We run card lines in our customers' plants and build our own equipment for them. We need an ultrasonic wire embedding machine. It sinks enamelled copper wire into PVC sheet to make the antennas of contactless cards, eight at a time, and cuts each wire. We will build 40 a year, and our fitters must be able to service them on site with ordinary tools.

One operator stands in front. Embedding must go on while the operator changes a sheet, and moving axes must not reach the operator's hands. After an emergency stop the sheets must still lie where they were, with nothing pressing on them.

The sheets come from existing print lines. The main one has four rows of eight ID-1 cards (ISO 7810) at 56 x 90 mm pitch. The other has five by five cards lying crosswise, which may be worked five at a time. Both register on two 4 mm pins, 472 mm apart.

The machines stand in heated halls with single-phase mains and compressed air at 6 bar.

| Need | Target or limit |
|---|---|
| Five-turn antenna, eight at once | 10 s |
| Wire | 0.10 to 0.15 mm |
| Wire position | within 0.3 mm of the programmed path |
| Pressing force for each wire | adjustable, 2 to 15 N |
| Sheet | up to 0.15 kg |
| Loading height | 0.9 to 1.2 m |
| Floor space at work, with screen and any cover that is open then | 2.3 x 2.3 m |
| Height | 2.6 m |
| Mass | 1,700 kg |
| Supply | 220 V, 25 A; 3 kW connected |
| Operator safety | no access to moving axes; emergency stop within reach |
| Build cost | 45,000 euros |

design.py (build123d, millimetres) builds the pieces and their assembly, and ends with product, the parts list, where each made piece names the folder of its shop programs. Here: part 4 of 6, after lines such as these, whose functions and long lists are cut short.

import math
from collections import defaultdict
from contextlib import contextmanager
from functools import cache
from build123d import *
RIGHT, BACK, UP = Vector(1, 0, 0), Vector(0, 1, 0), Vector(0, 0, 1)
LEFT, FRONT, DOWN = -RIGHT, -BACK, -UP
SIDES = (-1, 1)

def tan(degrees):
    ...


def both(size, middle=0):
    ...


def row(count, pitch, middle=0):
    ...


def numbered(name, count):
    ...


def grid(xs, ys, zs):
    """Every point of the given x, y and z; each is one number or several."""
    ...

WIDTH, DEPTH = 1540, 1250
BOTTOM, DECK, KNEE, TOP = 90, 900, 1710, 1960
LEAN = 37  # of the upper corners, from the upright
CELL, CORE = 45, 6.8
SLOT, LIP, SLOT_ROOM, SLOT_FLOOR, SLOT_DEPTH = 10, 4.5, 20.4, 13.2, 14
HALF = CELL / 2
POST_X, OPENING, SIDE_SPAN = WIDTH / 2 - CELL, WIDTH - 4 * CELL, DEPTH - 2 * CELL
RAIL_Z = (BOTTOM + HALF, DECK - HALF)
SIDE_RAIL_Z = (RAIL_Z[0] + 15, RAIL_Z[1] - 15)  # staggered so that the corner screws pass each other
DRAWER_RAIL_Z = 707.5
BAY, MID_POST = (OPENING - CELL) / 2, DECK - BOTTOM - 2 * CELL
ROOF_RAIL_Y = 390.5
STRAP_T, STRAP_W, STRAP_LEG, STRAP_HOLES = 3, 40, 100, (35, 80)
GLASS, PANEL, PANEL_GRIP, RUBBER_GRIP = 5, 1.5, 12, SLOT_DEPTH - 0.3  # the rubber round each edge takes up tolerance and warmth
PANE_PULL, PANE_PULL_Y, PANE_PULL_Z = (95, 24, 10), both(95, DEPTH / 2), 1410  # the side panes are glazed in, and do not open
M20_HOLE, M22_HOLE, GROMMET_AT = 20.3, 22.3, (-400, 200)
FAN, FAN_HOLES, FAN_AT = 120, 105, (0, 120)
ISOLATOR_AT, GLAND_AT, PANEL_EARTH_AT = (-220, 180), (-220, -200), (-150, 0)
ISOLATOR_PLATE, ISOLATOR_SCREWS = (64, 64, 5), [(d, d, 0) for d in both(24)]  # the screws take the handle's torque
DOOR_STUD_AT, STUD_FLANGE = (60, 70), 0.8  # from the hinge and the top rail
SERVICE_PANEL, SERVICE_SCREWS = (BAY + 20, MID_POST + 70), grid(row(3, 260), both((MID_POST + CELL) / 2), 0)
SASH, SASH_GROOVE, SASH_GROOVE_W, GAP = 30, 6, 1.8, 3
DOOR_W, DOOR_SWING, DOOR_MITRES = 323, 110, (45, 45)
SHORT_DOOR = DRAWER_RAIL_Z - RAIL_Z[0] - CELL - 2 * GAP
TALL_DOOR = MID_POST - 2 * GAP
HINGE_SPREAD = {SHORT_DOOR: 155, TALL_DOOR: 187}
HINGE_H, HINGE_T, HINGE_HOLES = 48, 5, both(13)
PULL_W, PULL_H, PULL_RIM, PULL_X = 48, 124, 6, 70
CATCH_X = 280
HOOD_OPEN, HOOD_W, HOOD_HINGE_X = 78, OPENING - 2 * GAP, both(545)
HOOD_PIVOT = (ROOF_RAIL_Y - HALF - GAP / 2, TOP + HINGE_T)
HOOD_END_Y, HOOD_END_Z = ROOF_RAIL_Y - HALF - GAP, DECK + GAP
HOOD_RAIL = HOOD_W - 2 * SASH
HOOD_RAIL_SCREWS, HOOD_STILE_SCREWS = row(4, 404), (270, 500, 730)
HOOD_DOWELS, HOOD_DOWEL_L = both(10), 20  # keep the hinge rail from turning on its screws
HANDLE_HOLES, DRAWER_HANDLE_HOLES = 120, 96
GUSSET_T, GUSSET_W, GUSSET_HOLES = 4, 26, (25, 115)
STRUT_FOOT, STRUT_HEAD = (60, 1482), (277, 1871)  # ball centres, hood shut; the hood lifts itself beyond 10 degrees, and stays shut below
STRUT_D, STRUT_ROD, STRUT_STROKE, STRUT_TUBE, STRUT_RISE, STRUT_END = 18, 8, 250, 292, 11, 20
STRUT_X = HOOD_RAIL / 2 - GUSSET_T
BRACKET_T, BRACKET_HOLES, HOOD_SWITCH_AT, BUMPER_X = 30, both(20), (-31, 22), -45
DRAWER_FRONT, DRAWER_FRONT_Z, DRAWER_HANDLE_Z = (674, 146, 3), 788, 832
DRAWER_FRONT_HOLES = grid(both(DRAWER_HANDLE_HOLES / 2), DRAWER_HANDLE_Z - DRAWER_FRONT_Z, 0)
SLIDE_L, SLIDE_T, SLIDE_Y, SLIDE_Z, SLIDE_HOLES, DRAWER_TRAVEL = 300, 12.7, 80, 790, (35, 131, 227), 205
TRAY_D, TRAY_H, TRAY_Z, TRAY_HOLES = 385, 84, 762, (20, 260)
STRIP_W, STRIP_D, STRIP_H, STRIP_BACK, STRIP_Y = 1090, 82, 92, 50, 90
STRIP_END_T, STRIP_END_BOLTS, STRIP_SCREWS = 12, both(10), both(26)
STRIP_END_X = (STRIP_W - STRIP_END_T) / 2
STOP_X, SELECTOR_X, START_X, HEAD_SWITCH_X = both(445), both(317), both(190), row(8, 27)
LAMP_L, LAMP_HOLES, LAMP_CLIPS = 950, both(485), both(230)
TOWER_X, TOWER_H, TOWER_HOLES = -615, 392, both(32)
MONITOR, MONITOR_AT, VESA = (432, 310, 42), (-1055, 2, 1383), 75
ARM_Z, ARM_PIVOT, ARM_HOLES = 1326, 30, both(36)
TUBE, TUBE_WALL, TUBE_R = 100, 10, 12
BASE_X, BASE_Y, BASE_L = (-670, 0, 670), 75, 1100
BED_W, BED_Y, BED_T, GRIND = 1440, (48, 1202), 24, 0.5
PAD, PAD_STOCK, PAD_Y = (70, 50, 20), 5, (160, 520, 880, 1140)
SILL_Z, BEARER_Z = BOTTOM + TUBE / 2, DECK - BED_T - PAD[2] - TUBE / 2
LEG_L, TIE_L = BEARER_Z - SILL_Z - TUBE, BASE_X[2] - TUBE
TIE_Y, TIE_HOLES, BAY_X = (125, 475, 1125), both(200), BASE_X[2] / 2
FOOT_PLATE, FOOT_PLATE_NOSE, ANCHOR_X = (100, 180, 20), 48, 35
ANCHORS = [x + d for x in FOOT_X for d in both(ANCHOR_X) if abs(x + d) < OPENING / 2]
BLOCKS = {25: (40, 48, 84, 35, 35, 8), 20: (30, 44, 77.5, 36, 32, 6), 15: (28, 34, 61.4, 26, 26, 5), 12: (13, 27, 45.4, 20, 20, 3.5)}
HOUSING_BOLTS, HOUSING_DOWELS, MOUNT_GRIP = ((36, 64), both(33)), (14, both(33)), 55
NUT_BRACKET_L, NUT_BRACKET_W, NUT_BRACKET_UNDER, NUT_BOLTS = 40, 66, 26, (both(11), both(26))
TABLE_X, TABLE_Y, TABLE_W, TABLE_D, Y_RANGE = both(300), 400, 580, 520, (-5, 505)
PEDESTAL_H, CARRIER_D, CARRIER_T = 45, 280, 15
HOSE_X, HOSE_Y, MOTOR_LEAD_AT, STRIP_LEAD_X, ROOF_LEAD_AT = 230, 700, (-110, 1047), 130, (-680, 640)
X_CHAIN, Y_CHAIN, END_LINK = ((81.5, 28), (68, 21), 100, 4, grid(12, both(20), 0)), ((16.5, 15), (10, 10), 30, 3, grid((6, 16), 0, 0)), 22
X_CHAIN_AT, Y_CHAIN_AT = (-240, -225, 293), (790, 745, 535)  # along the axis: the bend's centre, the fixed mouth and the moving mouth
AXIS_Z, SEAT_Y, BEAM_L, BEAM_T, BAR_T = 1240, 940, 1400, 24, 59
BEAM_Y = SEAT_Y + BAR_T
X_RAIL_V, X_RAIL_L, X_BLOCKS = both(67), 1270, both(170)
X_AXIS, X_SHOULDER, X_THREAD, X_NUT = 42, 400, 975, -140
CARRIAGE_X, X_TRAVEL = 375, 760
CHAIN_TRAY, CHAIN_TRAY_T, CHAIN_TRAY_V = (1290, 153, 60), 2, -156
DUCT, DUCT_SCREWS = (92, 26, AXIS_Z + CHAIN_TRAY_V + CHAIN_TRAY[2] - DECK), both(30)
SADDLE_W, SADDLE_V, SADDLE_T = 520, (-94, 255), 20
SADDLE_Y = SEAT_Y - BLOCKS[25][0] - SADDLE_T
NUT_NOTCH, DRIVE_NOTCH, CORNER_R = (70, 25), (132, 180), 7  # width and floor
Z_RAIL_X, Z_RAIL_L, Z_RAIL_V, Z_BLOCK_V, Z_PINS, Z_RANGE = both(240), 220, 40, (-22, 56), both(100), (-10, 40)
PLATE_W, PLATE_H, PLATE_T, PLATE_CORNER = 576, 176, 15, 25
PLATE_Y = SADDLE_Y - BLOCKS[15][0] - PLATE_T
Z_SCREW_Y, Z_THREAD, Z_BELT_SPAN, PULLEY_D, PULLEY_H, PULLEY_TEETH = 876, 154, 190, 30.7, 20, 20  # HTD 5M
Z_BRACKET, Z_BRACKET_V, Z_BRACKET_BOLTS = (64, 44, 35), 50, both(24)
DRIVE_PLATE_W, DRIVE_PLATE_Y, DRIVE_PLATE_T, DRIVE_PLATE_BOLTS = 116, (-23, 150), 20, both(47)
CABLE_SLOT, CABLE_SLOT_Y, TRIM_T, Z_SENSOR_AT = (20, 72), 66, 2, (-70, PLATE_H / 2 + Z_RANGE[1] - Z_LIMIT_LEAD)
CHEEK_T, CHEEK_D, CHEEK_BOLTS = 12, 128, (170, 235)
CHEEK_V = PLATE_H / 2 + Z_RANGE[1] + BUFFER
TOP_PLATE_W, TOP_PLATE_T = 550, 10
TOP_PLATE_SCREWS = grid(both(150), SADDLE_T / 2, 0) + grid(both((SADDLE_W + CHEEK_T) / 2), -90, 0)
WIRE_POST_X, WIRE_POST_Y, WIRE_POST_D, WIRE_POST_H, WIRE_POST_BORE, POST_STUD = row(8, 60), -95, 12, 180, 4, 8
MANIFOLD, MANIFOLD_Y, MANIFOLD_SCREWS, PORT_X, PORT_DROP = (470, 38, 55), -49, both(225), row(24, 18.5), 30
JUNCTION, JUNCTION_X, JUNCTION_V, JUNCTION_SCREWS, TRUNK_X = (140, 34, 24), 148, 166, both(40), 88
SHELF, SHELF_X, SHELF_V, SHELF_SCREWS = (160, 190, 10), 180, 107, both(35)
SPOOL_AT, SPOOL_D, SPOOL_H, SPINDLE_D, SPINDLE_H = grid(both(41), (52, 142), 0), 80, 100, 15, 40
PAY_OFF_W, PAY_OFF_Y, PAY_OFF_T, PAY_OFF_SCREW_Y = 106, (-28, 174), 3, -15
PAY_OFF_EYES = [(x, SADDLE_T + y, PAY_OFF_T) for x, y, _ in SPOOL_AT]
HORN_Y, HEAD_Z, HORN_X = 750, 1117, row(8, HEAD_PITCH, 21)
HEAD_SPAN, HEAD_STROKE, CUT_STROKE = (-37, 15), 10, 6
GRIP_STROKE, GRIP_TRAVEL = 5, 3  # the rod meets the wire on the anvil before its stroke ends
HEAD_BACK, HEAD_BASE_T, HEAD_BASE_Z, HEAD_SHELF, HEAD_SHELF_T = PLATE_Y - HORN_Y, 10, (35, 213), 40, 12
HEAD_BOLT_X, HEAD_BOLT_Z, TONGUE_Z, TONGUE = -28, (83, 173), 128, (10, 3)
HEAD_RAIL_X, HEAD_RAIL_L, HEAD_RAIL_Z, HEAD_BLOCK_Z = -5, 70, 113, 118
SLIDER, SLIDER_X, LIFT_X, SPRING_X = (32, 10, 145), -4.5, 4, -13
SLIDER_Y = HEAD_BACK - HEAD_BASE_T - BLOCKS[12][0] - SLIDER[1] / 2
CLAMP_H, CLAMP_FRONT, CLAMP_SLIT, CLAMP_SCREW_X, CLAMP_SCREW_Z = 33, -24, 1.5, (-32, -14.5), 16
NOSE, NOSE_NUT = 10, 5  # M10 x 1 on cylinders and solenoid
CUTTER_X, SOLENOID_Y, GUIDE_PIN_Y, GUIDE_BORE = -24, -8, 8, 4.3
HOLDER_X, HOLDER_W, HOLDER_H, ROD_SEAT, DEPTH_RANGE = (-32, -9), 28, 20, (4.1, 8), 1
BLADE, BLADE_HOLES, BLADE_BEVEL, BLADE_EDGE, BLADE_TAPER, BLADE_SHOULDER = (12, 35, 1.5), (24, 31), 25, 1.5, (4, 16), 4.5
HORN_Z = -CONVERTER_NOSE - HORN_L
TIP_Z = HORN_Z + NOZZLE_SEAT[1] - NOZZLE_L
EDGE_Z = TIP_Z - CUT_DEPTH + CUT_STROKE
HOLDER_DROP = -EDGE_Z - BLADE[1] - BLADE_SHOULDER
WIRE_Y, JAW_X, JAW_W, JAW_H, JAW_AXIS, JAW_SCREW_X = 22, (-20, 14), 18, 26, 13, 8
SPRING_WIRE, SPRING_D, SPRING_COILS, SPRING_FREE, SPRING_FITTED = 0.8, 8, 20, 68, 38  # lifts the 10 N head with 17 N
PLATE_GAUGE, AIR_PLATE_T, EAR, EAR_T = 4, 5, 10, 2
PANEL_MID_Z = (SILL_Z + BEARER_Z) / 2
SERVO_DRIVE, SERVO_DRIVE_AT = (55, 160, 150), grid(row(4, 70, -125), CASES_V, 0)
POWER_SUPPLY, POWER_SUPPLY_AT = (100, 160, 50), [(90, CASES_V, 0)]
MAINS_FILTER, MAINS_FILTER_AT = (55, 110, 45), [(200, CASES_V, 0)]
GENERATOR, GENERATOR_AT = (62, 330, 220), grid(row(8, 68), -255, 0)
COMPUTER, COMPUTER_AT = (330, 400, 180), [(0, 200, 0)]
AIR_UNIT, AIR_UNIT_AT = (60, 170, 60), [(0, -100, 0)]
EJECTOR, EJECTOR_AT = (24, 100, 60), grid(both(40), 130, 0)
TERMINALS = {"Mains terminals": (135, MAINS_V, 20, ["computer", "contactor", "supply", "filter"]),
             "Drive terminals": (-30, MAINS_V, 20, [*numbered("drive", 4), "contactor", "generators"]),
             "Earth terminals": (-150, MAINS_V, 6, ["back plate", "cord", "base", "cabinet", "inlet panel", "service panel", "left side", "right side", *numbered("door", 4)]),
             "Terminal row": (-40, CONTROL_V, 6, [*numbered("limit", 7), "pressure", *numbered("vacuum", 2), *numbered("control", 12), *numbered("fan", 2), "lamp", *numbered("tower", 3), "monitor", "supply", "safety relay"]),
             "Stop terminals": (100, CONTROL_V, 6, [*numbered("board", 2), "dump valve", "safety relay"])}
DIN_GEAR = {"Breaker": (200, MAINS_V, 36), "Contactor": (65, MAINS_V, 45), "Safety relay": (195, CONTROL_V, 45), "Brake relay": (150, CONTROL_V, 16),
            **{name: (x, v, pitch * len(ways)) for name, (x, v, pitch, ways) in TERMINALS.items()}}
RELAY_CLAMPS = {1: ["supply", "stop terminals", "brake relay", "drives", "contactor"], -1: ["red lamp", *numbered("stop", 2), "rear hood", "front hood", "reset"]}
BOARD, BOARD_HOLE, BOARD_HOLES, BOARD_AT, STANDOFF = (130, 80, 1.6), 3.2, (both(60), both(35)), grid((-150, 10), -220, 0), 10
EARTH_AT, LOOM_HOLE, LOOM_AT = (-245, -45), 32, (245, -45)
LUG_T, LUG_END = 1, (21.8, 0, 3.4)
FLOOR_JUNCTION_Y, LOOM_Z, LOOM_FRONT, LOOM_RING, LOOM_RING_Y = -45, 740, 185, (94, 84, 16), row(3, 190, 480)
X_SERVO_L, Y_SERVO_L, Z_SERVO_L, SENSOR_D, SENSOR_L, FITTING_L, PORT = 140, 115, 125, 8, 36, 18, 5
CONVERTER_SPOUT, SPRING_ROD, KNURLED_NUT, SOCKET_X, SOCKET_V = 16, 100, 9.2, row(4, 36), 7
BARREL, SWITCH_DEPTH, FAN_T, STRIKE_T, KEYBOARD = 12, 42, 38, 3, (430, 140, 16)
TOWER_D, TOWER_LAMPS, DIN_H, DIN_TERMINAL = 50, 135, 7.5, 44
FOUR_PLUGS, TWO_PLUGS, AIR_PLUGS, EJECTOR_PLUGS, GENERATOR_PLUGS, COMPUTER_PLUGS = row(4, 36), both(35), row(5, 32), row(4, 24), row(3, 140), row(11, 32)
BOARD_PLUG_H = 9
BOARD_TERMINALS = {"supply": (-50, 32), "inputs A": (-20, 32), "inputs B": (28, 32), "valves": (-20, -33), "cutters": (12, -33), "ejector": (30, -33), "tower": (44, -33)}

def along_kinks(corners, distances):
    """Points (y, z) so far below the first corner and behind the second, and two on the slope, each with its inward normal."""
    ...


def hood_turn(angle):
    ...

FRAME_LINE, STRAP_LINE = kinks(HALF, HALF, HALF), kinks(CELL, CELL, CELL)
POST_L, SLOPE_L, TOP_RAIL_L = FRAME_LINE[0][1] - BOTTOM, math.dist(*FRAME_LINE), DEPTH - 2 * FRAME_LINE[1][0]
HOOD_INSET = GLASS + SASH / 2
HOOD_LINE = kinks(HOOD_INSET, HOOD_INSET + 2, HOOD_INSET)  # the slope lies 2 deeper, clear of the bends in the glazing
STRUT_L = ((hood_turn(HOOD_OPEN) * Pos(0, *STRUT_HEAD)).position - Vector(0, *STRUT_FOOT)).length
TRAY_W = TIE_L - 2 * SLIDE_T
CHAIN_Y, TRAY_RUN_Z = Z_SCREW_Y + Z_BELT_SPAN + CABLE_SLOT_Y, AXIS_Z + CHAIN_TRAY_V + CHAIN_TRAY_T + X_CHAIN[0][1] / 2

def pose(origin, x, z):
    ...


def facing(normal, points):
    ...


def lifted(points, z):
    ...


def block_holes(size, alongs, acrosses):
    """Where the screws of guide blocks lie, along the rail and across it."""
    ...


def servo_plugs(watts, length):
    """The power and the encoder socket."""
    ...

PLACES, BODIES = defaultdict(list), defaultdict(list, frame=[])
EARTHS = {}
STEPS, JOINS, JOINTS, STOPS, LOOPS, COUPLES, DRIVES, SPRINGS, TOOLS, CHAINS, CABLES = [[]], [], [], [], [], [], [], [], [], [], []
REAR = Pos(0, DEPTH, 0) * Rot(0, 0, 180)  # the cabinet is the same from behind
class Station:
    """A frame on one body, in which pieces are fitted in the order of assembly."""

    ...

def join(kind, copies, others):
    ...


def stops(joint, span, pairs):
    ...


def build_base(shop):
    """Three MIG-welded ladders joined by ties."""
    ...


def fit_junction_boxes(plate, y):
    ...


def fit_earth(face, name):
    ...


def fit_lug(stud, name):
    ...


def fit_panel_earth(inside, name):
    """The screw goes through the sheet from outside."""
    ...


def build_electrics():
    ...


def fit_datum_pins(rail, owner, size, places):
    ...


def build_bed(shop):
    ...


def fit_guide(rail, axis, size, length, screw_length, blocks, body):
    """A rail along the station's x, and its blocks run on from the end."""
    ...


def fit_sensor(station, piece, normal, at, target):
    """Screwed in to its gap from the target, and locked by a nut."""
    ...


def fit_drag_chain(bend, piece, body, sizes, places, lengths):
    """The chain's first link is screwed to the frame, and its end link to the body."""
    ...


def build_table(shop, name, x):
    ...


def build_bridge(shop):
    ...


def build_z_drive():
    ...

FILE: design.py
def build_carriage():
    saddle = CARRIAGE.at(pose((0, 0, 0), RIGHT, FRONT))
    saddle.fit("Saddle", way=UP)
    saddle.screws("Cap", 6, 20, UP, grid(*block_holes(25, X_BLOCKS, X_RAIL_V), 0), 7)
    saddle.screws("Cap", 6, 25, UP, grid([X_NUT + x for x in NUT_BOLTS[0]], NUT_BOLTS[1], 0), 7)
    for k, x in enumerate(both(SHELF_X)):
        shelf = CARRIAGE.at(Pos(x, SADDLE_T, SHELF_V + SHELF[2] / 2))
        with shelf.aside(f"spool shelf {k + 1}", BACK):
            plate = shelf.fit("Spool shelf")
            shelf.fit_all("Spool spindle", [Pos(p) for p in SPOOL_AT], UP)
        saddle.screws("Cap", 4, 25, UP, grid([x + d for d in SHELF_SCREWS], SHELF_V, 0), 5)
        join("rests", shelf.fit_all("Wire spool", [Pos(p) for p in SPOOL_AT], UP, SPOOL_H), [plate])
    for x in Z_RAIL_X:
        rail = saddle.at(pose((x, Z_RAIL_V, 0), FRONT, UP))
        fit_datum_pins(rail, "Saddle-1", 15, Z_PINS)
        fit_guide(rail, "Z", 15, Z_RAIL_L, 20, [Z_RAIL_V - v for v in Z_BLOCK_V], "bank")
    saddle.joint("bank", "slide", (Z_RAIL_X[0], 0, BLOCKS[15][0]), BACK, Z_RANGE)
    lower = CARRIAGE.fit("Buffer", Pos(Z_BRACKET_BOLTS[1] - 4, SADDLE_T / 2, NUT_NOTCH[1]), UP)
    build_z_drive()
    fit_drag_chain(SHOP.at(Pos(X_CHAIN_AT[0], CHAIN_Y, TRAY_RUN_Z + X_CHAIN[2])), "X chain", "carriage", X_CHAIN, X_CHAIN_AT, (12, 8))
    SHOP.fit_all("Lock nut M4", facing(DOWN, [(X_CHAIN_AT[1] + x, CHAIN_Y + y, AXIS_Z + CHAIN_TRAY_V) for x, y, _ in X_CHAIN[4]]), DOWN, 15)
    fit_junction_boxes(saddle, JUNCTION_V)
    fit_sensor(saddle, "Limit sensor", UP, (*Z_SENSOR_AT, 0), BLOCKS[15][0])
    bank = saddle.at(Pos(0, 0, SADDLE_Y - PLATE_Y), "bank")
    head_plate = bank.fit("Head plate", way=UP)
    bank.screws("Cap", 4, 12, UP, grid(*block_holes(15, Z_BLOCK_V, Z_RAIL_X)[::-1], 0), 7.5)
    bank.screws("Cap", 6, 20, UP, grid(Z_BRACKET_BOLTS, Z_BRACKET_V + Z_BRACKET[2] / 2, 0), 7)
    for k, head in enumerate(HEADS):
        build_head(head, k + 1)
    for k, s in enumerate(SIDES):
        x = s * (SADDLE_W + CHEEK_T) / 2
        with CARRIAGE.aside(f"cheek {k + 1}", RIGHT * s, 20):
            CARRIAGE.fit("Cheek", Pos(x, 0))
            upper = CARRIAGE.fit("Buffer", *facing(DOWN, [(x, PLATE_Y + PLATE_T / 2 - SADDLE_Y, CHEEK_V)]), DOWN)
        CARRIAGE.screws("Cap", 5, 25, RIGHT * s, grid(x + s * CHEEK_T / 2, SADDLE_T / 2, CHEEK_BOLTS))
    stops("bank", Z_RANGE, [("Z nut bracket-1", lower), (head_plate, upper)])
    with ROOF.aside("top plate", UP):
        ROOF.fit("Top plate")
        ROOF.fit("Valve manifold", Pos(0, MANIFOLD_Y, -TOP_PLATE_T), DOWN)
        ROOF.screws("Cap", 5, 16, UP, grid(MANIFOLD_SCREWS, MANIFOLD_Y, 0), 5)
        posts = ROOF.fit_all("Wire post", [Pos(x, WIRE_POST_Y) for x in WIRE_POST_X], UP)
        for way, z in ((UP, WIRE_POST_H), (DOWN, -TOP_PLATE_T)):
            eyelets = ROOF.fit_all("Eyelet", facing(way, grid(WIRE_POST_X, WIRE_POST_Y, z)), way, 10)
            JOINS.extend([eyelet, post, "glue"] for eyelet, post in zip(eyelets, posts))
    ROOF.screws("Cap", 5, 16, UP, TOP_PLATE_SCREWS, 5)
    for x in both(SHELF_X):
        over = ROOF.at(Pos(x, 0))
        plate = over.fit("Payoff plate", way=UP)
        over.screws("Button", 5, 12, UP, grid(SHELF_SCREWS, PAY_OFF_SCREW_Y, PAY_OFF_T))
        join("glue", over.fit_all("Eyelet", [Pos(p) for p in PAY_OFF_EYES], UP), [plate])


def fit_actuator(station, piece, place, name, stroke, rated, peak, anvil=None):
    """A cylinder or solenoid that goes in against its own z; its rod drives a slide the same way."""
    unit = station.at(place)
    parts = unit.put([unit.copy(piece), unit.copy(f"{piece} rod", body=name)], UP)
    unit.joint(name, "slide", (0, 0, 0), DOWN, (0, stroke))
    stops(name, (0, stroke), [parts, (parts[1], anvil) if anvil else parts])
    DRIVES.append({"joint": name, "by": parts, "rated": rated, "peak": peak, "speed": 100})


def build_head(base, k):
    head, cutter = base.at(body=f"head {k}"), base.at(body=f"cutter {k}")
    face, top = HEAD_BACK - HEAD_BASE_T, HEAD_BASE_Z[1]
    with base.aside(f"head {k}", FRONT, 130):
        base.fit("Head base")
        fit_actuator(base, "Lift cylinder", Pos(LIFT_X, SLIDER_Y, top), head.body, HEAD_STROKE, 40, 47)
        base.fit("Nose nut", Pos(LIFT_X, SLIDER_Y, top - HEAD_SHELF_T - NOSE_NUT), DOWN, top)
        fit_guide(base.at(pose((HEAD_RAIL_X, face, HEAD_RAIL_Z), UP, FRONT)), "Head", 12, HEAD_RAIL_L, 10, [HEAD_BLOCK_Z - HEAD_RAIL_Z], head.body)
        head.fit("Head slider", Pos(0, SLIDER_Y, CLAMP_H), DOWN, top)
        along, across = block_holes(12, [HEAD_BLOCK_Z], [HEAD_RAIL_X])
        head.screws("Cap", 3, 10, FRONT, grid(across, SLIDER_Y - SLIDER[1] / 2, along), 3)
        with head.aside(f"converter clamp {k}", FRONT):
            clamp = head.fit("Converter clamp")
            join("clamp", [head.fit("Converter", way=UP)], [clamp])
            head.screws("Cap", 4, 35, FRONT, grid(CLAMP_SCREW_X, CLAMP_FRONT, CLAMP_SCREW_Z))
            with head.aside(f"horn {k}", DOWN):
                horn = head.fit("Horn", Pos(0, 0, HORN_Z))
                join("press", [head.fit("Wire nozzle", Pos(0, 0, TIP_Z), DOWN)], [horn])  # holds 400 N, against 60 N of vibration
            fit_actuator(head, "Cutter solenoid", Pos(CUTTER_X, SOLENOID_Y, CLAMP_H), cutter.body, CUT_STROKE, 8, 25)
            with cutter.aside(f"cutter {k}", DOWN):
                holder = cutter.fit("Blade holder", Pos(0, 0, -HOLDER_DROP))
                join("press", [cutter.fit("Guide pin", Pos(CUTTER_X, GUIDE_PIN_Y, -HOLDER_DROP - HOLDER_H + 2), UP)], [holder])
                cutter.fit("Cutter blade", pose((HOLDER_X[1], 0, EDGE_Z), BACK, RIGHT), RIGHT)
                cutter.screws("Button", 3, 8, RIGHT, grid(HOLDER_X[1] + BLADE[2], 0, [EDGE_Z + z for z in BLADE_HOLES]))
                cutter.screws("Set", 3, HOLDER_H - ROD_SEAT[1], DOWN, [(CUTTER_X, SOLENOID_Y, -HOLDER_DROP - HOLDER_H)])
            cutter.screws("Set", 3, 4, FRONT, [(CUTTER_X, -HOLDER_W / 2, -HOLDER_DROP - ROD_SEAT[1] / 2)])
            with head.aside(f"wire clamp {k}", LEFT):
                jaw = head.fit("Wire clamp jaw", Pos(0, WIRE_Y, CLAMP_H))
                fit_actuator(head, "Clamp cylinder", pose((JAW_X[0], WIRE_Y, CLAMP_H + JAW_AXIS), UP, LEFT), f"wire clamp {k}", GRIP_TRAVEL, 14, 17, jaw)
            head.screws("Cap", 3, 30, UP, grid(JAW_SCREW_X, both(4.5, WIRE_Y), CLAMP_H + JAW_H))
            for piece, way, z in ((jaw, UP, CLAMP_H + JAW_H), (clamp, DOWN, 0)):
                join("glue", head.fit_all("Eyelet", facing(way, [(0, WIRE_Y, z)]), way), [piece])
        head.screws("Cap", 4, 35, DOWN, grid((SPRING_X, LIFT_X), SLIDER_Y, 0), 8)
        head.fit("Spring rod", Pos(SPRING_X, SLIDER_Y, CLAMP_H + SLIDER[2] - 10 + SPRING_ROD), UP)
        spring = base.fit("Lift spring", Pos(SPRING_X, SLIDER_Y, top), UP)
        head.fit("Knurled nut", Pos(SPRING_X, SLIDER_Y, top + SPRING_FITTED), UP)
        head.fit("Jam nut", Pos(SPRING_X, SLIDER_Y, top + SPRING_FITTED + KNURLED_NUT), UP)
        base.fit("Wire tensioner", *facing(FRONT, [(HEAD_BOLT_X, HEAD_BACK - HEAD_SHELF, top - HEAD_SHELF_T / 2)]), FRONT)
    base.screws("Cap", 5, 20, FRONT, grid(HEAD_BOLT_X, face, HEAD_BOLT_Z))
    SPRINGS.append({"copy": spring, "from": ["bank", base.point(SPRING_X, SLIDER_Y, top)], "to": [head.body, base.point(SPRING_X, SLIDER_Y, top + SPRING_FITTED)]})
    TOOLS.append({"on": horn, "at": head.point(0, 0, TIP_Z), "payload_kg": 0})


def fit_operators(panel, piece, nut, points):
    panel.fit_all(piece, [Pos(p) for p in points], UP)
    panel.fit_all(nut, facing(DOWN, lifted(points, -PANEL)), DOWN, SWITCH_DEPTH + 5)


def fit_fan(panel):
    panel.fit("Fan", *facing(DOWN, [(*FAN_AT, -PANEL)]), DOWN)
    panel.screws("Button", 4, 10, UP, grid(both(FAN_HOLES / 2, FAN_AT[0]), both(FAN_HOLES / 2, FAN_AT[1]), 0))


def hinge_gaps(height, origin):
    middle = BOTTOM + CELL + GAP + height / 2
    return [(z - origin, HINGE_H + 1) for z in both(HINGE_SPREAD[height], middle)]


def build_end_frame(end, front):
    """Bottom rail, middle post and deck rail: with the drawer rail and door catches in front, with the cabinet's earth screw behind."""
    with end.aside("front frame" if front else "rear frame", FRONT):
        rails = [end.fit("Long rail", pose((-OPENING / 2, HALF, RAIL_Z[0]), FRONT, RIGHT))]
        post = end.fit("Middle post", pose((0, HALF, BOTTOM + CELL), FRONT, UP), UP)
        end.screws("Cap", 8, 50, DOWN, [(0, HALF, BOTTOM)], SLOT_DEPTH)
        rails.append(end.fit("Long rail", pose((-OPENING / 2, HALF, RAIL_Z[1]), BACK, RIGHT), UP))
        end.screws("Cap", 8, 50, UP, [(0, HALF, DECK)], SLOT_DEPTH)
        end.slot_nuts(DOWN, RIGHT, grid(ANCHORS, HALF, BOTTOM), 8)
        gaps = hinge_gaps(SHORT_DOOR, BOTTOM + CELL) + hinge_gaps(TALL_DOOR, BOTTOM + CELL)
        end.strips(post, (0, 0, BOTTOM + CELL), UP, FRONT, MID_POST, gaps if front else ())
        if front:
            for rail, z in zip(rails, RAIL_Z):
                end.strips(rail, (-OPENING / 2, 0, z), RIGHT, FRONT, OPENING)
            rail = end.fit("Drawer rail", pose((-OPENING / 2, HALF, DRAWER_RAIL_Z), BACK, RIGHT), LEFT)
            end.screws("Cap", 8, 50, RIGHT, [(HALF, HALF, DRAWER_RAIL_Z)], SLOT_DEPTH)
            end.strips(rail, (-OPENING / 2, 0, DRAWER_RAIL_Z), RIGHT, FRONT, BAY)
            catches = [(x + side * CATCH_X, CELL, RAIL_Z[0]) for x, side, _ in DOORS]
            end.slot_nuts(BACK, RIGHT, catches)
            end.fit_all("Magnetic catch", [Pos(p) for p in catches], BACK)
            end.screws("Cap", 5, 16, BACK, [Vector(p) + BACK * 6 for p in catches])
        else:
            slot = end.at(pose((HALF, HALF, PANEL_MID_Z), UP, RIGHT))
            slot.slot_nuts(UP, RIGHT, [(0, 0, 0)], 4)
            fit_earth(slot, "cabinet")
    end.screws("Cap", 8, 30, DOWN, grid(ANCHORS, HALF, BOTTOM - FOOT_PLATE[2]))


def build_side_frame(side, name, monitor):
    """The left side as seen from the station's front."""
    outer, lean = -POST_X - HALF, Vector(0, tan(LEAN), 1).normalized()
    out, sill = lean.cross(LEFT), SIDE_RAIL_Z[1] + HALF
    corners = [(side, -1), (side.at(REAR), 1)]
    with side.aside(name, LEFT, 200):
        posts = [side.fit("Left post", Pos(-POST_X, HALF, BOTTOM))]
        rails = side.fit_all("Side rail", [pose((outer, CELL, z), RIGHT, BACK) for z in SIDE_RAIL_Z], BACK)
        side.screws("Cap", 8, 50, FRONT, grid(outer, 0, SIDE_RAIL_Z), SLOT_DEPTH)
        wall = side.at(SIDE_WALL)
        panel = wall.fit("Side panel", way=RIGHT, travel=DEPTH)
        posts.append(side.fit("Right post", REAR * Pos(POST_X, HALF, BOTTOM), BACK))
        side.screws("Cap", 8, 50, BACK, grid(outer, DEPTH, SIDE_RAIL_Z), SLOT_DEPTH)
        wall.fit("Side panel rubber", Pos(0, 0, SLOT - PANEL), in_place="threaded")  # all three kinds of rubber go on the edge first and slide in with it
        fit_panel_earth(wall.at(Pos(PANEL_EARTH_AT)), name)
        outside = wall.at(*facing(DOWN, [(*GROMMET_AT, -PANEL)]))
        if monitor:
            join("snap", [outside.fit("Grommet", way=UP)], [panel])
        else:
            fit_operators(outside, "Air inlet", "Panel nut M20", [(0, 0)])
        for place, y in zip((pose((outer, DEPTH / 2, sill), BACK, RIGHT), pose((outer - GLASS, DEPTH / 2, sill), FRONT, LEFT)), PANE_PULL_Y):
            join("glue", [side.fit("Side pane", place, UP, TOP - sill)], [side.fit("Pane pull", pose((outer - GLASS, y, PANE_PULL_Z), UP, LEFT), LEFT)])
        side.fit("Glazing bar", pose((outer - GLASS / 2, DEPTH / 2, sill), BACK, UP), UP, TOP - sill)
        slopes = [end.fit("Sloped post", pose((s * POST_X, *FRAME_LINE[0]), RIGHT, lean), out) for end, s in corners]
        top = side.fit("Top side rail", pose((-POST_X, *FRAME_LINE[1]), RIGHT, BACK), UP)
        for (end, s), post, slope in zip(corners, posts, slopes):
            x, holes = s * (POST_X - HALF), along_kinks(STRAP_LINE, STRAP_HOLES)
            for spot, inward in holes:
                end.slot_nuts(inward, inward.cross(RIGHT), [(x, *spot)])
            end.fit("Corner strap", Pos(x, *STRAP_LINE[0]), -out)
            for spot, inward in holes:
                end.screws("Cap", 5, 12, inward, [Vector(x, *spot) + inward * STRAP_T])
            bracket = end.at(pose((x, CELL, STRUT_FOOT[1]), RIGHT * s, BACK))
            bracket.slot_nuts(UP, BACK, grid(0, BRACKET_HOLES, 0))
            join("glue", [bracket.fit("Strut bracket", way=UP)], [bracket.fit("Hood bumper", *facing(DOWN, [(BUMPER_X, 0, 0)]), DOWN)])
            bracket.screws("Cap", 5, 30, UP, grid(0, BRACKET_HOLES, BRACKET_T), 11)
            if s > 0:
                fit_sensor(bracket, "Hood switch" if monitor else "Front hood switch", DOWN, (*HOOD_SWITCH_AT, 0), CELL - GLASS - SASH)
            knee = Vector(0, 0, KNEE)
            for slot in both(HALF, s * POST_X):
                in_front = end.way(FRONT)[1] < 0 and abs(slot) < POST_X
                end.strips(post, (slot, 0, BOTTOM), UP, FRONT, KNEE - BOTTOM - 2, hinge_gaps(SHORT_DOOR if s < 0 else TALL_DOOR, BOTTOM) if in_front else ())
                end.strips(slope, knee + RIGHT * slot + lean * 2, lean, out, (TOP - KNEE) / lean.Z - 5)
            end.strips(slope, Vector(s * WIDTH / 2, *FRAME_LINE[0]) + lean * 3, lean, RIGHT * s, SLOPE_L - 6)
        side.fit("Window rubber", pose((outer + SLOT - GLASS, DEPTH / 2, sill), BACK, RIGHT), in_place="threaded")
        run = (TOP - KNEE) * tan(LEAN) + 3
        for slot in both(HALF, -POST_X):
            side.strips(top, (slot, run, TOP), BACK, UP, DEPTH - 2 * run)
        for rail, z in zip(rails, SIDE_RAIL_Z):
            side.strips(rail, (-WIDTH / 2, CELL, z), BACK, LEFT, SIDE_SPAN)
    side.screws("Cap", 8, 100, LEFT, grid(-WIDTH / 2, (HALF, DEPTH - HALF), RAIL_Z) + ([(-WIDTH / 2, HALF, DRAWER_RAIL_Z)] if monitor else []), SLOT_DEPTH)
    for (end, s), post in zip(corners, posts):
        end.strips(post, (s * WIDTH / 2, HALF, BOTTOM), UP, RIGHT * s, POST_L - 2, [(ARM_Z - BOTTOM, 2 * ARM_HOLES[1] + 20)] if monitor and s < 0 else ())
    return side, top


def build_rear_panel(wall, piece):
    wall.slot_nuts(UP, RIGHT, lifted(SERVICE_SCREWS, -PANEL))
    with wall.aside(piece.lower(), UP):
        wall.fit(piece)
        fit_fan(wall)
        fit_panel_earth(wall.at(pose((*PANEL_EARTH_AT, -PANEL), FRONT, DOWN)), piece.lower())
        if wall is INLET:
            fit_operators(wall, "Cable gland", "Panel nut M20", [GLAND_AT])
            fit_operators(wall, "Isolator", "Panel nut M22", [ISOLATOR_AT])
            switch = wall.at(Pos(ISOLATOR_AT))
            switch.screws("Cap", 4, 16, UP, lifted(ISOLATOR_SCREWS, ISOLATOR_PLATE[2]))
            switch.fit_all("Lock nut M4", facing(DOWN, lifted(ISOLATOR_SCREWS, -PANEL)), DOWN, 15)
    wall.screws("Button", 5, 12, UP, SERVICE_SCREWS)


def build_cabinet(shop):
    rails = (ROOF_RAIL_Y, DEPTH - ROOF_RAIL_Y)
    build_end_frame(shop.at(REAR), False)
    left = build_side_frame(shop, "left side", True)
    shop.fit_all("Roof rail", [pose((-OPENING / 2, y, TOP - HALF), BACK, RIGHT) for y in rails], RIGHT)
    shop.screws("Cap", 8, 100, LEFT, grid(-WIDTH / 2, rails, TOP - HALF), SLOT_DEPTH)
    shop.fit("Roof pane", Pos(0, DEPTH / 2, TOP - HALF + GLASS), RIGHT, WIDTH)
    right = build_side_frame(shop.at(REAR), "right side", False)
    shop.screws("Cap", 8, 100, RIGHT, grid(WIDTH / 2, rails, TOP - HALF), SLOT_DEPTH)
    for side, top in (left, right):
        side.strips(top, Vector(-WIDTH / 2, *FRAME_LINE[1]) + BACK * 3, BACK, LEFT, TOP_RAIL_L - 6)
    shop.fit("Roof rubber", pose((0, DEPTH / 2, TOP - HALF - SLOT / 2), RIGHT, DOWN), in_place="threaded")
    build_rear_panel(INLET, "Inlet panel")
    build_rear_panel(SERVICE, "Service panel")
    lamp = shop.at(pose((0, ROOF_RAIL_Y, TOP - CELL), RIGHT, DOWN))
    lamp.slot_nuts(UP, RIGHT, grid(LAMP_HOLES, 0, 0))
    lamp.fit("Lamp", way=UP)
    lamp.screws("Cap", 5, 12, UP, grid(LAMP_HOLES, 0, 3))
    tower = shop.at(Pos(TOWER_X, ROOF_RAIL_Y, TOP))
    tower.slot_nuts(UP, RIGHT, grid(TOWER_HOLES, 0, 0))
    tower.put([tower.copy("Tower stem"), *[tower.copy(f"{colour} tower lamp", Pos(0, 0, TOWER_H - TOWER_LAMPS * (k + 1) / 3)) for k, colour in enumerate(("Red", "Amber", "Green"))]], UP)
    tower.screws("Cap", 5, 16, UP, grid(TOWER_HOLES, 0, 6))


def build_control_strip(shop):
    ends = shop.at(Pos(0, STRIP_Y, DECK))
    ends.fit_all("Strip end", [Pos(x, 0) for x in both(STRIP_END_X)], UP)
    ends.screws("Cap", 5, 65, UP, grid(both(STRIP_END_X), STRIP_END_BOLTS, STRIP_H - PANEL), STRIP_H - PANEL - MOUNT_GRIP)
    with STRIP.aside("control strip", UP):
        STRIP.fit("Control strip")
        for piece, places in (("Emergency stop", STOP_X), ("Selector", SELECTOR_X), ("Start button", START_X)):
            fit_operators(STRIP, piece, "Panel nut M22", grid(places, 0, 0))
        fit_operators(STRIP, "Head switch", "Panel nut M12", grid(HEAD_SWITCH_X, 0, 0))
    STRIP.screws("Button", 4, 10, UP, grid(both(STRIP_END_X), STRIP_SCREWS, 0))


def fit_hinges(frame, leaf, places):
    """Hinges along the stations' y, between a slot of the frame and a sash member."""
    pairs = [frame.put([frame.copy("Hinge frame leaf", Pos(0, y)), leaf.copy("Hinge door leaf", Pos(0, y))], UP + LEFT * (frame.place != leaf.place), 30) for y in places]
    holes = [y + d for y in places for d in HINGE_HOLES]
    frame.screws("Sunk", 5, 16, UP, grid(-HALF - GAP / 2, holes, HINGE_T))
    return pairs[0], grid((SASH + GAP) / 2, holes, HINGE_T)


def hinge_nuts(frame, places):
    frame.slot_nuts(UP, BACK, grid(-HALF - GAP / 2, [y + d for y in places for d in HINGE_HOLES], 0))


def build_hood(end, name, angle, bumper):
    hood = end.at(hood_turn(angle), name)
    lean, pin = Vector(0, tan(LEAN), 1).normalized(), pose((0, HOOD_PIVOT[0], TOP), FRONT, UP)
    hinge_nuts(end.at(pin), HOOD_HINGE_X)
    rails = [(HOOD_INSET, HOOD_END_Z + SASH / 2), (HOOD_END_Y - SASH / 2, TOP - HOOD_INSET)]
    with end.aside(name, FRONT + UP, 200):
        for s in SIDES:
            x, inward = s * (HOOD_W - SASH) / 2, LEFT * s
            with hood.aside(f"{name} side {(s + 3) // 2}", RIGHT if s > 0 else None):
                hood.fit("Hood gusset", pose((s * (STRUT_X + GUSSET_T / 2), *STRUT_HEAD), BACK, RIGHT))
                hood.fit("Hood stile", Pos(x, HOOD_INSET, HOOD_END_Z), -inward)
                hood.fit("Hood slope", pose((x, *HOOD_LINE[0]), RIGHT, lean), -inward)
                hood.fit("Hood arm", pose((x, *HOOD_LINE[1]), RIGHT, BACK), -inward)
                hood.screws("Button", 5, 16, inward, [(s * STRUT_X, *spot) for spot, _ in along_kinks(HOOD_LINE, GUSSET_HOLES)])
            if s < 0:
                hood.fit("Hood handle rail", pose((-HOOD_RAIL / 2, *rails[0]), DOWN, RIGHT), RIGHT)
                with hood.aside(f"{name} hinge rail", RIGHT):
                    rail = hood.fit("Hood hinge rail", pose((-HOOD_RAIL / 2, *rails[1]), FRONT, RIGHT))
                    for way in (LEFT, RIGHT):
                        spots = grid(way.X * (HOOD_RAIL - HOOD_DOWEL_L) / 2, [rails[1][0] + d for d in HOOD_DOWELS], rails[1][1])
                        join("press", hood.fit_all("Hood dowel", facing(way, spots), way), [rail])
            hood.screws("Sunk", 6, 45, -inward, [(s * HOOD_W / 2, *spot) for spot in rails])
        hood.fit("Hood glazing", Pos(0, 0, HOOD_END_Z), FRONT + UP)
        hood.screws("Button", 5, 16, FRONT, grid(HOOD_RAIL_SCREWS, 0, rails[0][1]) + grid(both((HOOD_W - SASH) / 2), 0, [HOOD_END_Z + z for z in HOOD_STILE_SCREWS]))
        hood.screws("Button", 5, 16, UP, grid(HOOD_RAIL_SCREWS, rails[1][0], TOP))
        hood.fit("Hood handle", pose((0, 0, rails[0][1]), RIGHT, FRONT), FRONT)
        hood.screws("Cap", 5, 25, FRONT, grid(both(HANDLE_HOLES / 2), -48, rails[0][1]), 40)
    hood.at(pin).fit_all("Hinge packer", [Pos((SASH + GAP) / 2, y) for y in HOOD_HINGE_X], UP, 20)
    _, holes = fit_hinges(end.at(pin), hood.at(pin), HOOD_HINGE_X)
    hood.at(pin).screws("Sunk", 5, 20, UP, holes)
    span = (-angle, HOOD_OPEN - angle)
    holder = [f"{piece}-{len(PLACES[piece]) + 1}" for piece in ("Strut tube", "Strut rod")]  # held by the gas in both struts, not by a brake
    end.joint(name, "hinge", (HOOD_HINGE_X[0], *HOOD_PIVOT), LEFT, span, holds_by=holder)
    for k, s in enumerate(SIDES):
        x, inward, tube, rod = s * (STRUT_X - STRUT_RISE), LEFT * s, f"{name} strut {k + 1}", f"{name} strut rod {k + 1}"
        foot, head = Vector(x, *STRUT_FOOT), (hood_turn(angle) * Pos(x, *STRUT_HEAD)).position
        way, length = (foot - head).normalized(), (foot - head).length
        strut = [end.copy("Strut tube", pose(head, way, inward), tube), end.copy("Strut rod", pose(foot, -way, inward), rod)]
        end.put([*strut, end.copy("Ball stud", pose(head, way, inward), name), end.copy("Ball stud", pose(foot, way, inward))],
                path=[[c * STRUT_X for c in end.way(inward)], [0, -DEPTH, 0]])
        hood.fit("Lock nut M6", *facing(-inward, [(s * HOOD_RAIL / 2, *STRUT_HEAD)]), -inward, 15)
        end.at(body=name).joint(tube, "hinge", head, RIGHT)  # ball sockets that swing in one plane
        end.at(body=tube).joint(rod, "slide", foot, way, (round(math.dist(STRUT_FOOT, STRUT_HEAD) - length - 5, 2), round(STRUT_L - length, 2)))
        LOOPS.append({"between": [rod, "frame"], "at": end.point(foot), "axis": [1, 0, 0]})
    stops(name, span, [(f"Hood stile-{len(PLACES['Hood stile']) - 1}", bumper), strut])


def build_door(shop, k, x, side, height):
    name, kind = f"door {k}", "Short" if height == SHORT_DOOR else "Tall"
    frame = shop.at(pose((x, 0, BOTTOM + CELL + GAP + height / 2), RIGHT * side, FRONT))
    door, hinges = frame.at(body=name), both(HINGE_SPREAD[height])
    near, far, top, deep = (GAP + SASH) / 2, GAP / 2 + DOOR_W - SASH / 2, (height - SASH) / 2, -SASH / 2
    hinge_nuts(frame, hinges)
    with door.aside(name, UP):
        door.fit(f"{kind} hinge stile", pose((near, -top, deep), UP, BACK))
        face = door.at(Pos((near + far) / 2, 0, deep + PANEL / 2))
        stud = door.at(pose((DOOR_STUD_AT[0], side * (top - DOOR_STUD_AT[1]), deep - PANEL / 2), RIGHT, DOWN))
        with door.aside(f"{name} panel", RIGHT):
            panel = face.fit(f"{kind} door panel")
            join("weld", [stud.fit("Earth stud", way=UP)], [panel])  # by capacitor discharge, which leaves the front unmarked
        door.fit("Door rail", pose((near, top, deep), UP, RIGHT), BACK)
        door.fit("Door rail", pose((far, -top, deep), UP, LEFT), FRONT)
        door.fit(f"{kind} stile", pose((far, top, deep), UP, FRONT), RIGHT)
        for s in SIDES:
            door.screws("Sunk", 6, 30, BACK * s, grid((near, far), s * height / 2, deep))
        join("snap", [face.fit("Flush pull", Pos(PULL_X, 0), UP)], [panel])
        strike = door.fit("Strike plate", *facing(DOWN, [(CATCH_X, -side * top, -SASH)]), DOWN)
        door.screws("Sunk", 4, 10, DOWN, [(CATCH_X, -side * top, -SASH - STRIKE_T)])
        fit_earth(door.at(pose((near + far - CATCH_X, side * top, -SASH), RIGHT, DOWN)), name)
        fit_lug(stud.at(Pos(0, 0, STUD_FLANGE)), f"{name} panel")
    leaves, holes = fit_hinges(frame, door, hinges)
    door.screws("Sunk", 5, 16, UP, holes)
    catch = [f"Magnetic catch-{k}", strike]
    frame.joint(name, "hinge", (0, hinges[0], HINGE_T), FRONT, (0, DOOR_SWING), holds_by=catch)
    stops(name, (0, DOOR_SWING), [catch, leaves])


def build_drawer(shop):
    drawer = shop.at(body="drawer")
    for s in SIDES:
        wall = shop.at(pose((s * TIE_L / 2 - BAY_X, SLIDE_Y, SLIDE_Z), BACK, LEFT * s))
        slide = wall.put([wall.copy("Slide outer"), wall.copy("Slide inner", body="drawer")], UP)
        wall.screws("Button", 4, 10, UP, grid(SLIDE_HOLES, 0, SLIDE_T), SLIDE_T - 1.2)
    with drawer.aside("drawer", FRONT, TRAY_D + 20):
        tray = drawer.fit("Drawer tray", Pos(-BAY_X, TRAY_D / 2, TRAY_Z))
        face = drawer.at(pose((-(BAY + CELL) / 2, 0, DRAWER_FRONT_Z), RIGHT, FRONT))
        front = face.fit("Drawer front", way=UP)
        face.fit("Drawer handle", Pos(0, DRAWER_HANDLE_Z - DRAWER_FRONT_Z, DRAWER_FRONT[2]), UP)
        face.screws("Cap", 4, 12, DOWN, lifted(DRAWER_FRONT_HOLES, -PANEL))
        join("rests", [drawer.fit("Keyboard", Pos(-BAY_X, KEYBOARD[1] / 2 + 30, TRAY_Z + PANEL), UP, 100)], [tray])
    for s in SIDES:
        drawer.screws("Button", 4, 6, LEFT * s, grid(s * (TRAY_W / 2 - PANEL) - BAY_X, [SLIDE_Y + y for y in TRAY_HOLES], SLIDE_Z))
    wall.joint("drawer", "slide", (0, 0, SLIDE_T / 2), LEFT, (0, DRAWER_TRAVEL))
    stops("drawer", (0, DRAWER_TRAVEL), [(front, "Drawer rail-1"), slide])


def build_monitor(shop):
    holes = grid(-WIDTH / 2, HALF, [ARM_Z + z for z in ARM_HOLES])
    shop.slot_nuts(LEFT, UP, holes)
    shop.fit("Monitor arm", Pos(-WIDTH / 2, HALF, ARM_Z), LEFT)
    shop.screws("Cap", 5, 16, LEFT, [Vector(p) + LEFT * 6 for p in holes])
    screen = shop.at(pose(MONITOR_AT, RIGHT, FRONT))
    screen.fit("Monitor", way=UP)
    screen.screws("Button", 4, 10, DOWN, grid(both(VESA / 2), both(VESA / 2), -4))


SHOP = Station()
CARRIER_Z = DECK + BLOCKS[20][0] + PEDESTAL_H + CARRIER_T
BEAM = SHOP.at(pose((0, BEAM_Y, AXIS_Z), RIGHT, FRONT))
CARRIAGE = SHOP.at(Pos(CARRIAGE_X, SADDLE_Y, AXIS_Z), "carriage")
ROOF = CARRIAGE.at(Pos(0, 0, SADDLE_V[1] + TOP_PLATE_T))
Z_DRIVE = CARRIAGE.at(Pos(0, Z_SCREW_Y - SADDLE_Y, DRIVE_NOTCH[1] + DRIVE_PLATE_T))
HEADS = [SHOP.at(Pos(CARRIAGE_X + x, HORN_Y, HEAD_Z), "bank") for x in HORN_X]
STRIP = SHOP.at(Pos(0, STRIP_Y, DECK + STRIP_H))
GEAR = SHOP.at(pose((BAY_X, TIE_Y[1] - TUBE / 2 - PLATE_GAUGE, PANEL_MID_Z), RIGHT, FRONT))
AIR = SHOP.at(pose((BASE_X[0] + TUBE / 2 + AIR_PLATE_T, TIE_Y[2], PANEL_MID_Z), BACK, RIGHT))
FLOOR = SHOP.at(Pos(-BAY_X, DEPTH / 2, SILL_Z + TUBE / 2 + PLATE_GAUGE))
INLET, SERVICE = (SHOP.at(REAR * pose((s * (BAY + CELL) / 2, -PANEL, sum(RAIL_Z) / 2), RIGHT, FRONT)) for s in SIDES)
SIDE_WALL = pose((PANEL - POST_X - HALF - SLOT / 2, DEPTH / 2, sum(SIDE_RAIL_Z) / 2), BACK, RIGHT)
DOORS = [((GAP - OPENING) / 2, 1, SHORT_DOOR), (-(GAP + CELL) / 2, -1, SHORT_DOOR), ((GAP + CELL) / 2, 1, TALL_DOOR), ((OPENING - GAP) / 2, -1, TALL_DOOR)]


def build_machine():
    build_base(SHOP)
    build_electrics()
    build_end_frame(SHOP, True)
    build_drawer(SHOP)
    build_bed(SHOP)
    for name, x in zip(("left table", "right table"), TABLE_X):
        build_table(SHOP, name, x)
    build_bridge(SHOP)
    build_carriage()
    build_control_strip(SHOP)
    build_cabinet(SHOP)
    build_hood(SHOP, "front hood", HOOD_OPEN, "Hood bumper-1")
    build_hood(SHOP.at(REAR), "rear hood", 0, "Hood bumper-3")
    for k, door in enumerate(DOORS):
        build_door(SHOP, k + 1, *door)
    build_monitor(SHOP)


def placed(piece, shape):
    return [place * shape for place in PLACES[piece]]


# ---------------------------------------------------------------- cables, air tubes and wire

BLACK, SIGNAL, POWER, ENCODER, EARTH, AIR_TUBE = "black rubber", "grey plastic", "black plastic", "dark grey plastic", "#a8c020 plastic", "#3060d0 plastic"
LOOM = []

class Cable:
    """A cable or tube, laid from corner to corner in the frame of the station that it is on."""

    def __init__(self, d, finish, station, *points):
        self.d, self.finish, self.corners, self.radii = d, finish, [], {}
        self.on(station).to(*points)

    def on(self, station):
        self.station = station
        return self

    def to(self, *points):
        self.corners += [(self.station.body, Vector(self.station.point(p))) for p in points]
        return self

    def go(self, **moves):
        """Along one axis after the other, to the given coordinates."""
        for axis, value in moves.items():
            here = (self.station.place.inverse() * Pos(self.corners[-1][1])).position
            self.to([value if name == axis else v for name, v in zip("xyz", here)])
        return self

    def roll(self, radius, **moves):
        """As go, round a drag chain's bend, in which the cable lies a little tighter than the middle."""
        self.radii |= {len(self.corners) + k: radius - 1 for k in range(len(moves))}
        return self.go(**moves)

    def lay(self):
        """Rounds every corner to four diameters, or as far as its straights allow."""
        bodies, points = zip(*self.corners)
        legs = [b - a for a, b in zip(points, points[1:])]
        room = [leg.length / (1.05 if k in (0, len(legs) - 1) else 2.05) for k, leg in enumerate(legs)]
        through = [(bodies[0], points[0], legs[0])]
        for k, (before, after) in enumerate(zip(legs, legs[1:]), 1):
            tangent = self.radii.get(k) or min(max(4 * self.d * tan(before.get_angle(after) / 2), 2 * self.d), *room[k - 1:k + 1])
            through += [(bodies[k], points[k] - before.normalized() * tangent, before), (bodies[k], points[k] + after.normalized() * tangent, after)]
        through.append((bodies[-1], points[-1], legs[-1]))
        CABLES.append({"d": self.d, "finish": self.finish, "through": [[body, [round(v, 2) for v in p], [round(v, 3) for v in way.normalized()]] for body, p, way in through]})

    def plug(self, station, socket, height):
        """Crosses at a height over the station, and goes down into the socket."""
        self.on(station).to((*socket[:2], height), socket).lay()

    def front(self, socket, stand_off):
        """Runs down in front of the gear on the back plate, and across to its socket; aslant where the drop is too short for two bends."""
        self.on(GEAR).go(z=LOOM_FRONT + stand_off, y=socket[1])
        if (self.corners[-1][1] - self.corners[-2][1]).length < 6 * self.d:
            self.corners.pop()
        self.plug(GEAR, socket, LOOM_FRONT + stand_off)

    def home(self, socket):
        """Joins the loom under the middle bearer, which leads round to the front of the back plate."""
        tier, lane = divmod(len(LOOM), 8)
        LOOM.append(self)
        self.on(SHOP).go(z=LOOM_Z - 9 * tier, x=row(8, 9)[lane]).front(socket, 8 * tier)

    def duct(self, side, y, x):
        """Along the tray from one side, down the duct, and forward past the middle leg."""
        crest, back = TRAY_RUN_Z + 80, BED_Y[1] - DUCT[1] / 2
        self.on(SHOP).to((x + side * 170, y, TRAY_RUN_Z), (x + side * 95, y, crest), (x, back, crest))
        return self.go(z=LOOM_Z - 140 - side * x, x=x + side * 150, y=TIE_Y[2] - 140)

    def round_beam(self, side, y, x):
        return self.on(SHOP).go(x=side * (BEAM_L / 2 + 28), y=y).to((side * (CHAIN_TRAY[0] / 2 + 15), y, TRAY_RUN_Z)).duct(side, y, x)

    def chain(self, lane):
        """Through the slot of the Z motor plate into the X drag chain."""
        self.on(Z_MOTOR).to((0, CABLE_SLOT_Y + lane, 55)).on(SHOP.at(body="carriage")).go(z=TRAY_RUN_Z + 2 * X_CHAIN[2])
        return self.on(SHOP).roll(X_CHAIN[2], x=X_CHAIN_AT[0] - X_CHAIN[2], z=TRAY_RUN_Z).duct(-1, CHAIN_Y + lane, lane - 9)


def station_of(piece, k=0):
    return Station(PLACES[piece][k], next(body for body, names in BODIES.items() if f"{piece}-{k + 1}" in names))


def sockets(case, places, plugs):
    return [[(x, y + v, case[2] + 2 * PORT) for v in plugs] for x, y, _ in places]


def terminal(name, side, x=0):
    return (DIN_GEAR[name][0] + x, DIN_GEAR[name][1] + side * 32, DIN_H + DIN_TERMINAL)


def bus(name, side, circuit):
    """The upper or lower clamps of a circuit's own way in a terminal block."""
    _, _, pitch, ways = TERMINALS[name]
    return terminal(name, side, row(len(ways), pitch)[ways.index(circuit)])


def relay(circuit):
    side, clamps = next((side, clamps) for side, clamps in RELAY_CLAMPS.items() if circuit in clamps)
    return terminal("Safety relay", side, row(len(clamps), 7.5)[clamps.index(circuit)])


def board_terminal(board, name):
    return tuple(Vector(BOARD_AT[board]) + (*BOARD_TERMINALS[name], STANDOFF + BOARD[2] + BOARD_PLUG_H))


def hop(d, finish, station, start, end, rise=None):
    height = max(start[2], end[2]) + (rise or 5 * d)
    Cable(d, finish, station, start).go(z=height).plug(station, end, height)


Z_MOTOR = Z_DRIVE.at(Pos(0, Z_BELT_SPAN))
DRIVE_SOCKETS = sockets(SERVO_DRIVE, SERVO_DRIVE_AT, FOUR_PLUGS)  # mains, control, motor and encoder of X, left Y, right Y and Z
GENERATOR_SOCKETS = sockets(GENERATOR, GENERATOR_AT, GENERATOR_PLUGS)  # mains, control, output
EJECTOR_SOCKETS = sockets(EJECTOR, EJECTOR_AT, EJECTOR_PLUGS)  # air, vacuum, valve, vacuum switch
AIR_SOCKETS = sockets(AIR_UNIT, AIR_UNIT_AT, AIR_PLUGS)[0]  # inlet, pressure switch, heads, ejectors, dump valve
COMPUTER_SOCKETS = sockets(COMPUTER, COMPUTER_AT, COMPUTER_PLUGS)[0]


def wire_axes():
    for k, (d, finish) in enumerate(((8, POWER), (6, ENCODER))):
        x, y, z = servo_plugs(750, X_SERVO_L)[k]
        Cable(d, finish, station_of("X servo"), (x - 1, y, z - 10)).round_beam(1, 1125 + 9 * k, 26 + 7 * k).home(DRIVE_SOCKETS[0][2 + k])
        for table, table_x in enumerate(TABLE_X):
            x, y, z = servo_plugs(400, Y_SERVO_L)[k]
            motor = station_of("Y servo", table)
            hole = (table_x + MOTOR_LEAD_AT[0], both(6, MOTOR_LEAD_AT[1])[k], motor.point(x, y, z)[2])
            Cable(d, finish, motor, (x + 6, y, z)).on(SHOP).to(hole).home(DRIVE_SOCKETS[1 + table][2 + k])
        x, y, z = servo_plugs(400, Z_SERVO_L)[k]
        Cable(d, finish, Z_MOTOR, (x + 6, y, z)).go(x=76, z=55).chain(8 * k - 2).home(DRIVE_SOCKETS[3][2 + k])
    sensors = [Cable(3, BLACK, station_of("Limit sensor", k), (0, 0, -SENSOR_L)).on(SHOP) for k in range(7)]
    for front in sensors[0:4:2]:
        front.go(z=DECK - BED_T - PAD[2] + 3, y=TIE_Y[1] + TUBE)
    for sensor, side in zip(sensors[4:6], SIDES):
        sensor.go(y=BEAM_Y + BEAM_T + 20, z=TRAY_RUN_Z).duct(side, BEAM_Y + BEAM_T + 20, 39.5 + 1.5 * side)
    sensors[6].on(Z_MOTOR).go(y=0, z=55).chain(30)
    for sensor, circuit in zip(sensors, numbered("limit", 7)):
        sensor.home(bus("Terminal row", -1, circuit))


def wire_supply():
    inlet, (filter_in, filter_out), (supply_in, supply_out) = INLET, sockets(MAINS_FILTER, MAINS_FILTER_AT, TWO_PLUGS)[0], sockets(POWER_SUPPLY, POWER_SUPPLY_AT, TWO_PLUGS)[0]
    line, load = grid(ISOLATOR_AT[0], both(5, ISOLATOR_AT[1]), -SWITCH_DEPTH)
    Cable(12, BLACK, inlet, (*GLAND_AT, 45)).go(z=-95, y=line[1]).to(line).lay()
    feed = Cable(10, BLACK, inlet, load).go(z=-125, x=-70).on(GEAR).go(z=-200, y=LOOM_AT[1], x=LOOM_AT[0]).go(z=100)
    feed.plug(GEAR, terminal("Breaker", -1, -9), 100)
    Cable(4.5, EARTH, GEAR, (*LOOM_AT, 60)).to((LOOM_AT[0] - 40, LOOM_AT[1], 85)).plug(GEAR, bus("Earth terminals", -1, "cord"), 85)
    mains = [(terminal("Breaker", 1), filter_in), (filter_out, bus("Mains terminals", 1, "filter")),
             (bus("Mains terminals", 1, "contactor"), terminal("Contactor", 1, -8)), (terminal("Contactor", -1, 8), bus("Drive terminals", -1, "contactor"))]
    for start, end in mains:
        hop(10, BLACK, GEAR, start, end)
    hop(7, BLACK, GEAR, bus("Mains terminals", 1, "supply"), supply_in)
    for drive, circuit in zip(DRIVE_SOCKETS, numbered("drive", 4)):
        hop(7, BLACK, GEAR, bus("Drive terminals", 1, circuit), drive[0])
    hop(5, "dark blue plastic", GEAR, supply_out, bus("Terminal row", 1, "supply"), 120)
    control = [(bus("Terminal row", 1, "safety relay"), relay("supply")), (relay("stop terminals"), bus("Stop terminals", 1, "safety relay")),
               (relay("contactor"), terminal("Contactor", -1, 18)), (relay("brake relay"), terminal("Brake relay", -1)), (relay("drives"), DRIVE_SOCKETS[3][1]),
               (DRIVE_SOCKETS[3][1], terminal("Brake relay", 1, -4)), (terminal("Brake relay", 1, 4), DRIVE_SOCKETS[3][2]),
               *[(a[1], b[1]) for a, b in zip(DRIVE_SOCKETS, DRIVE_SOCKETS[1:])],
               *[(bus("Stop terminals", -1, circuit), board_terminal(k, "supply")) for k, circuit in enumerate(numbered("board", 2))]]
    for start, end in control:
        hop(4, "dark blue plastic", GEAR, start, end, 30)


def wire_earth():
    tail = lambda name, height=130: Cable(4.5, EARTH, EARTHS[name], LUG_END).go(x=60, z=height)
    way = lambda name: bus("Earth terminals", -1, name)
    Cable(4.5, EARTH, EARTHS["back plate"], LUG_END).go(x=45, z=80).plug(GEAR, way("back plate"), 80)
    tail("base", 100).front(way("base"), 40)
    for name in ("left side", "right side"):
        tail(name).home(way(name))
    for name in ("cabinet", "inlet panel", "service panel"):  # all leads to the rear panels are long enough to set them down behind the machine
        tail(name).on(SHOP).go(y=TIE_Y[2] - TUBE).home(way(name))
    for name, (_, _, height) in zip(numbered("door", 4), DOORS):  # from the sheet to its frame, and on in a loop that follows the door
        Cable(4.5, EARTH, EARTHS[f"{name} panel"], LUG_END).go(x=50, z=40).on(EARTHS[name]).to((60, 0, 10), LUG_END).lay()
        if height == TALL_DOOR:
            tail(name).on(SHOP).go(z=PANEL_MID_Z - 180, y=TIE_Y[1] - 220).plug(GEAR, way(name), 140)
        else:
            tail(name).on(SHOP).go(z=PANEL_MID_Z + 50, y=TIE_Y[1] - 170).home(way(name))


def wire_controller():
    # the second lead's cores fan out over the signal levels of all sensors and controls
    ends = [bus("Mains terminals", -1, "computer"), bus("Terminal row", 1, "control 1"), *[drive[1] for drive in DRIVE_SOCKETS], *[board_terminal(k, "inputs A") for k in range(2)]]
    for socket, end in zip(COMPUTER_SOCKETS[3:], ends):
        Cable(7, SIGNAL, FLOOR, socket).home(end)
    for k in range(2):
        hop(4, SIGNAL, GEAR, board_terminal(k, "inputs A"), board_terminal(k, "inputs B"), 30)
    Cable(8, BLACK, FLOOR, GENERATOR_SOCKETS[-1][0]).go(z=400, y=-250).home(bus("Drive terminals", -1, "generators"))
    hop(6, SIGNAL, FLOOR, COMPUTER_SOCKETS[0], GENERATOR_SOCKETS[0][1], 60)
    for a, b in zip(GENERATOR_SOCKETS, GENERATOR_SOCKETS[1:]):
        hop(8, BLACK, FLOOR, a[0], b[0])
        hop(6, SIGNAL, FLOOR, a[1], b[1])
    lead = Cable(7, BLACK, SHOP, (-900, MONITOR_AT[1], ARM_Z + 15)).go(y=48, x=-803).to((-778, 48, DECK + 50))
    lead.on(SHOP.at(SIDE_WALL)).to((*GROMMET_AT, -45)).go(z=200).plug(FLOOR, COMPUTER_SOCKETS[2], 330)
    lead = Cable(3.5, BLACK, SHOP, (-912, MONITOR_AT[1], ARM_Z + 15)).go(y=53.5, x=-803).to((-778, 53.5, DECK + 50))  # 24 V, tied to the video lead
    lead.on(SHOP.at(SIDE_WALL)).to((GROMMET_AT[0] + 5.5, GROMMET_AT[1], -45)).go(z=180, y=GROMMET_AT[1] - 60, x=GROMMET_AT[0] + 90).home(bus("Terminal row", -1, "monitor"))
    lead = Cable(4, BLACK, station_of("Keyboard"), (0, KEYBOARD[1] / 2, 8)).on(SHOP.at(body="drawer")).go(y=TRAY_D - 25, z=TRAY_Z + 70).go(y=TRAY_D + 18, z=TRAY_Z - 40)
    lead.on(SHOP).to((-BAY_X, TRAY_D - DRAWER_TRAVEL / 2, 520)).plug(FLOOR, COMPUTER_SOCKETS[1], 320)
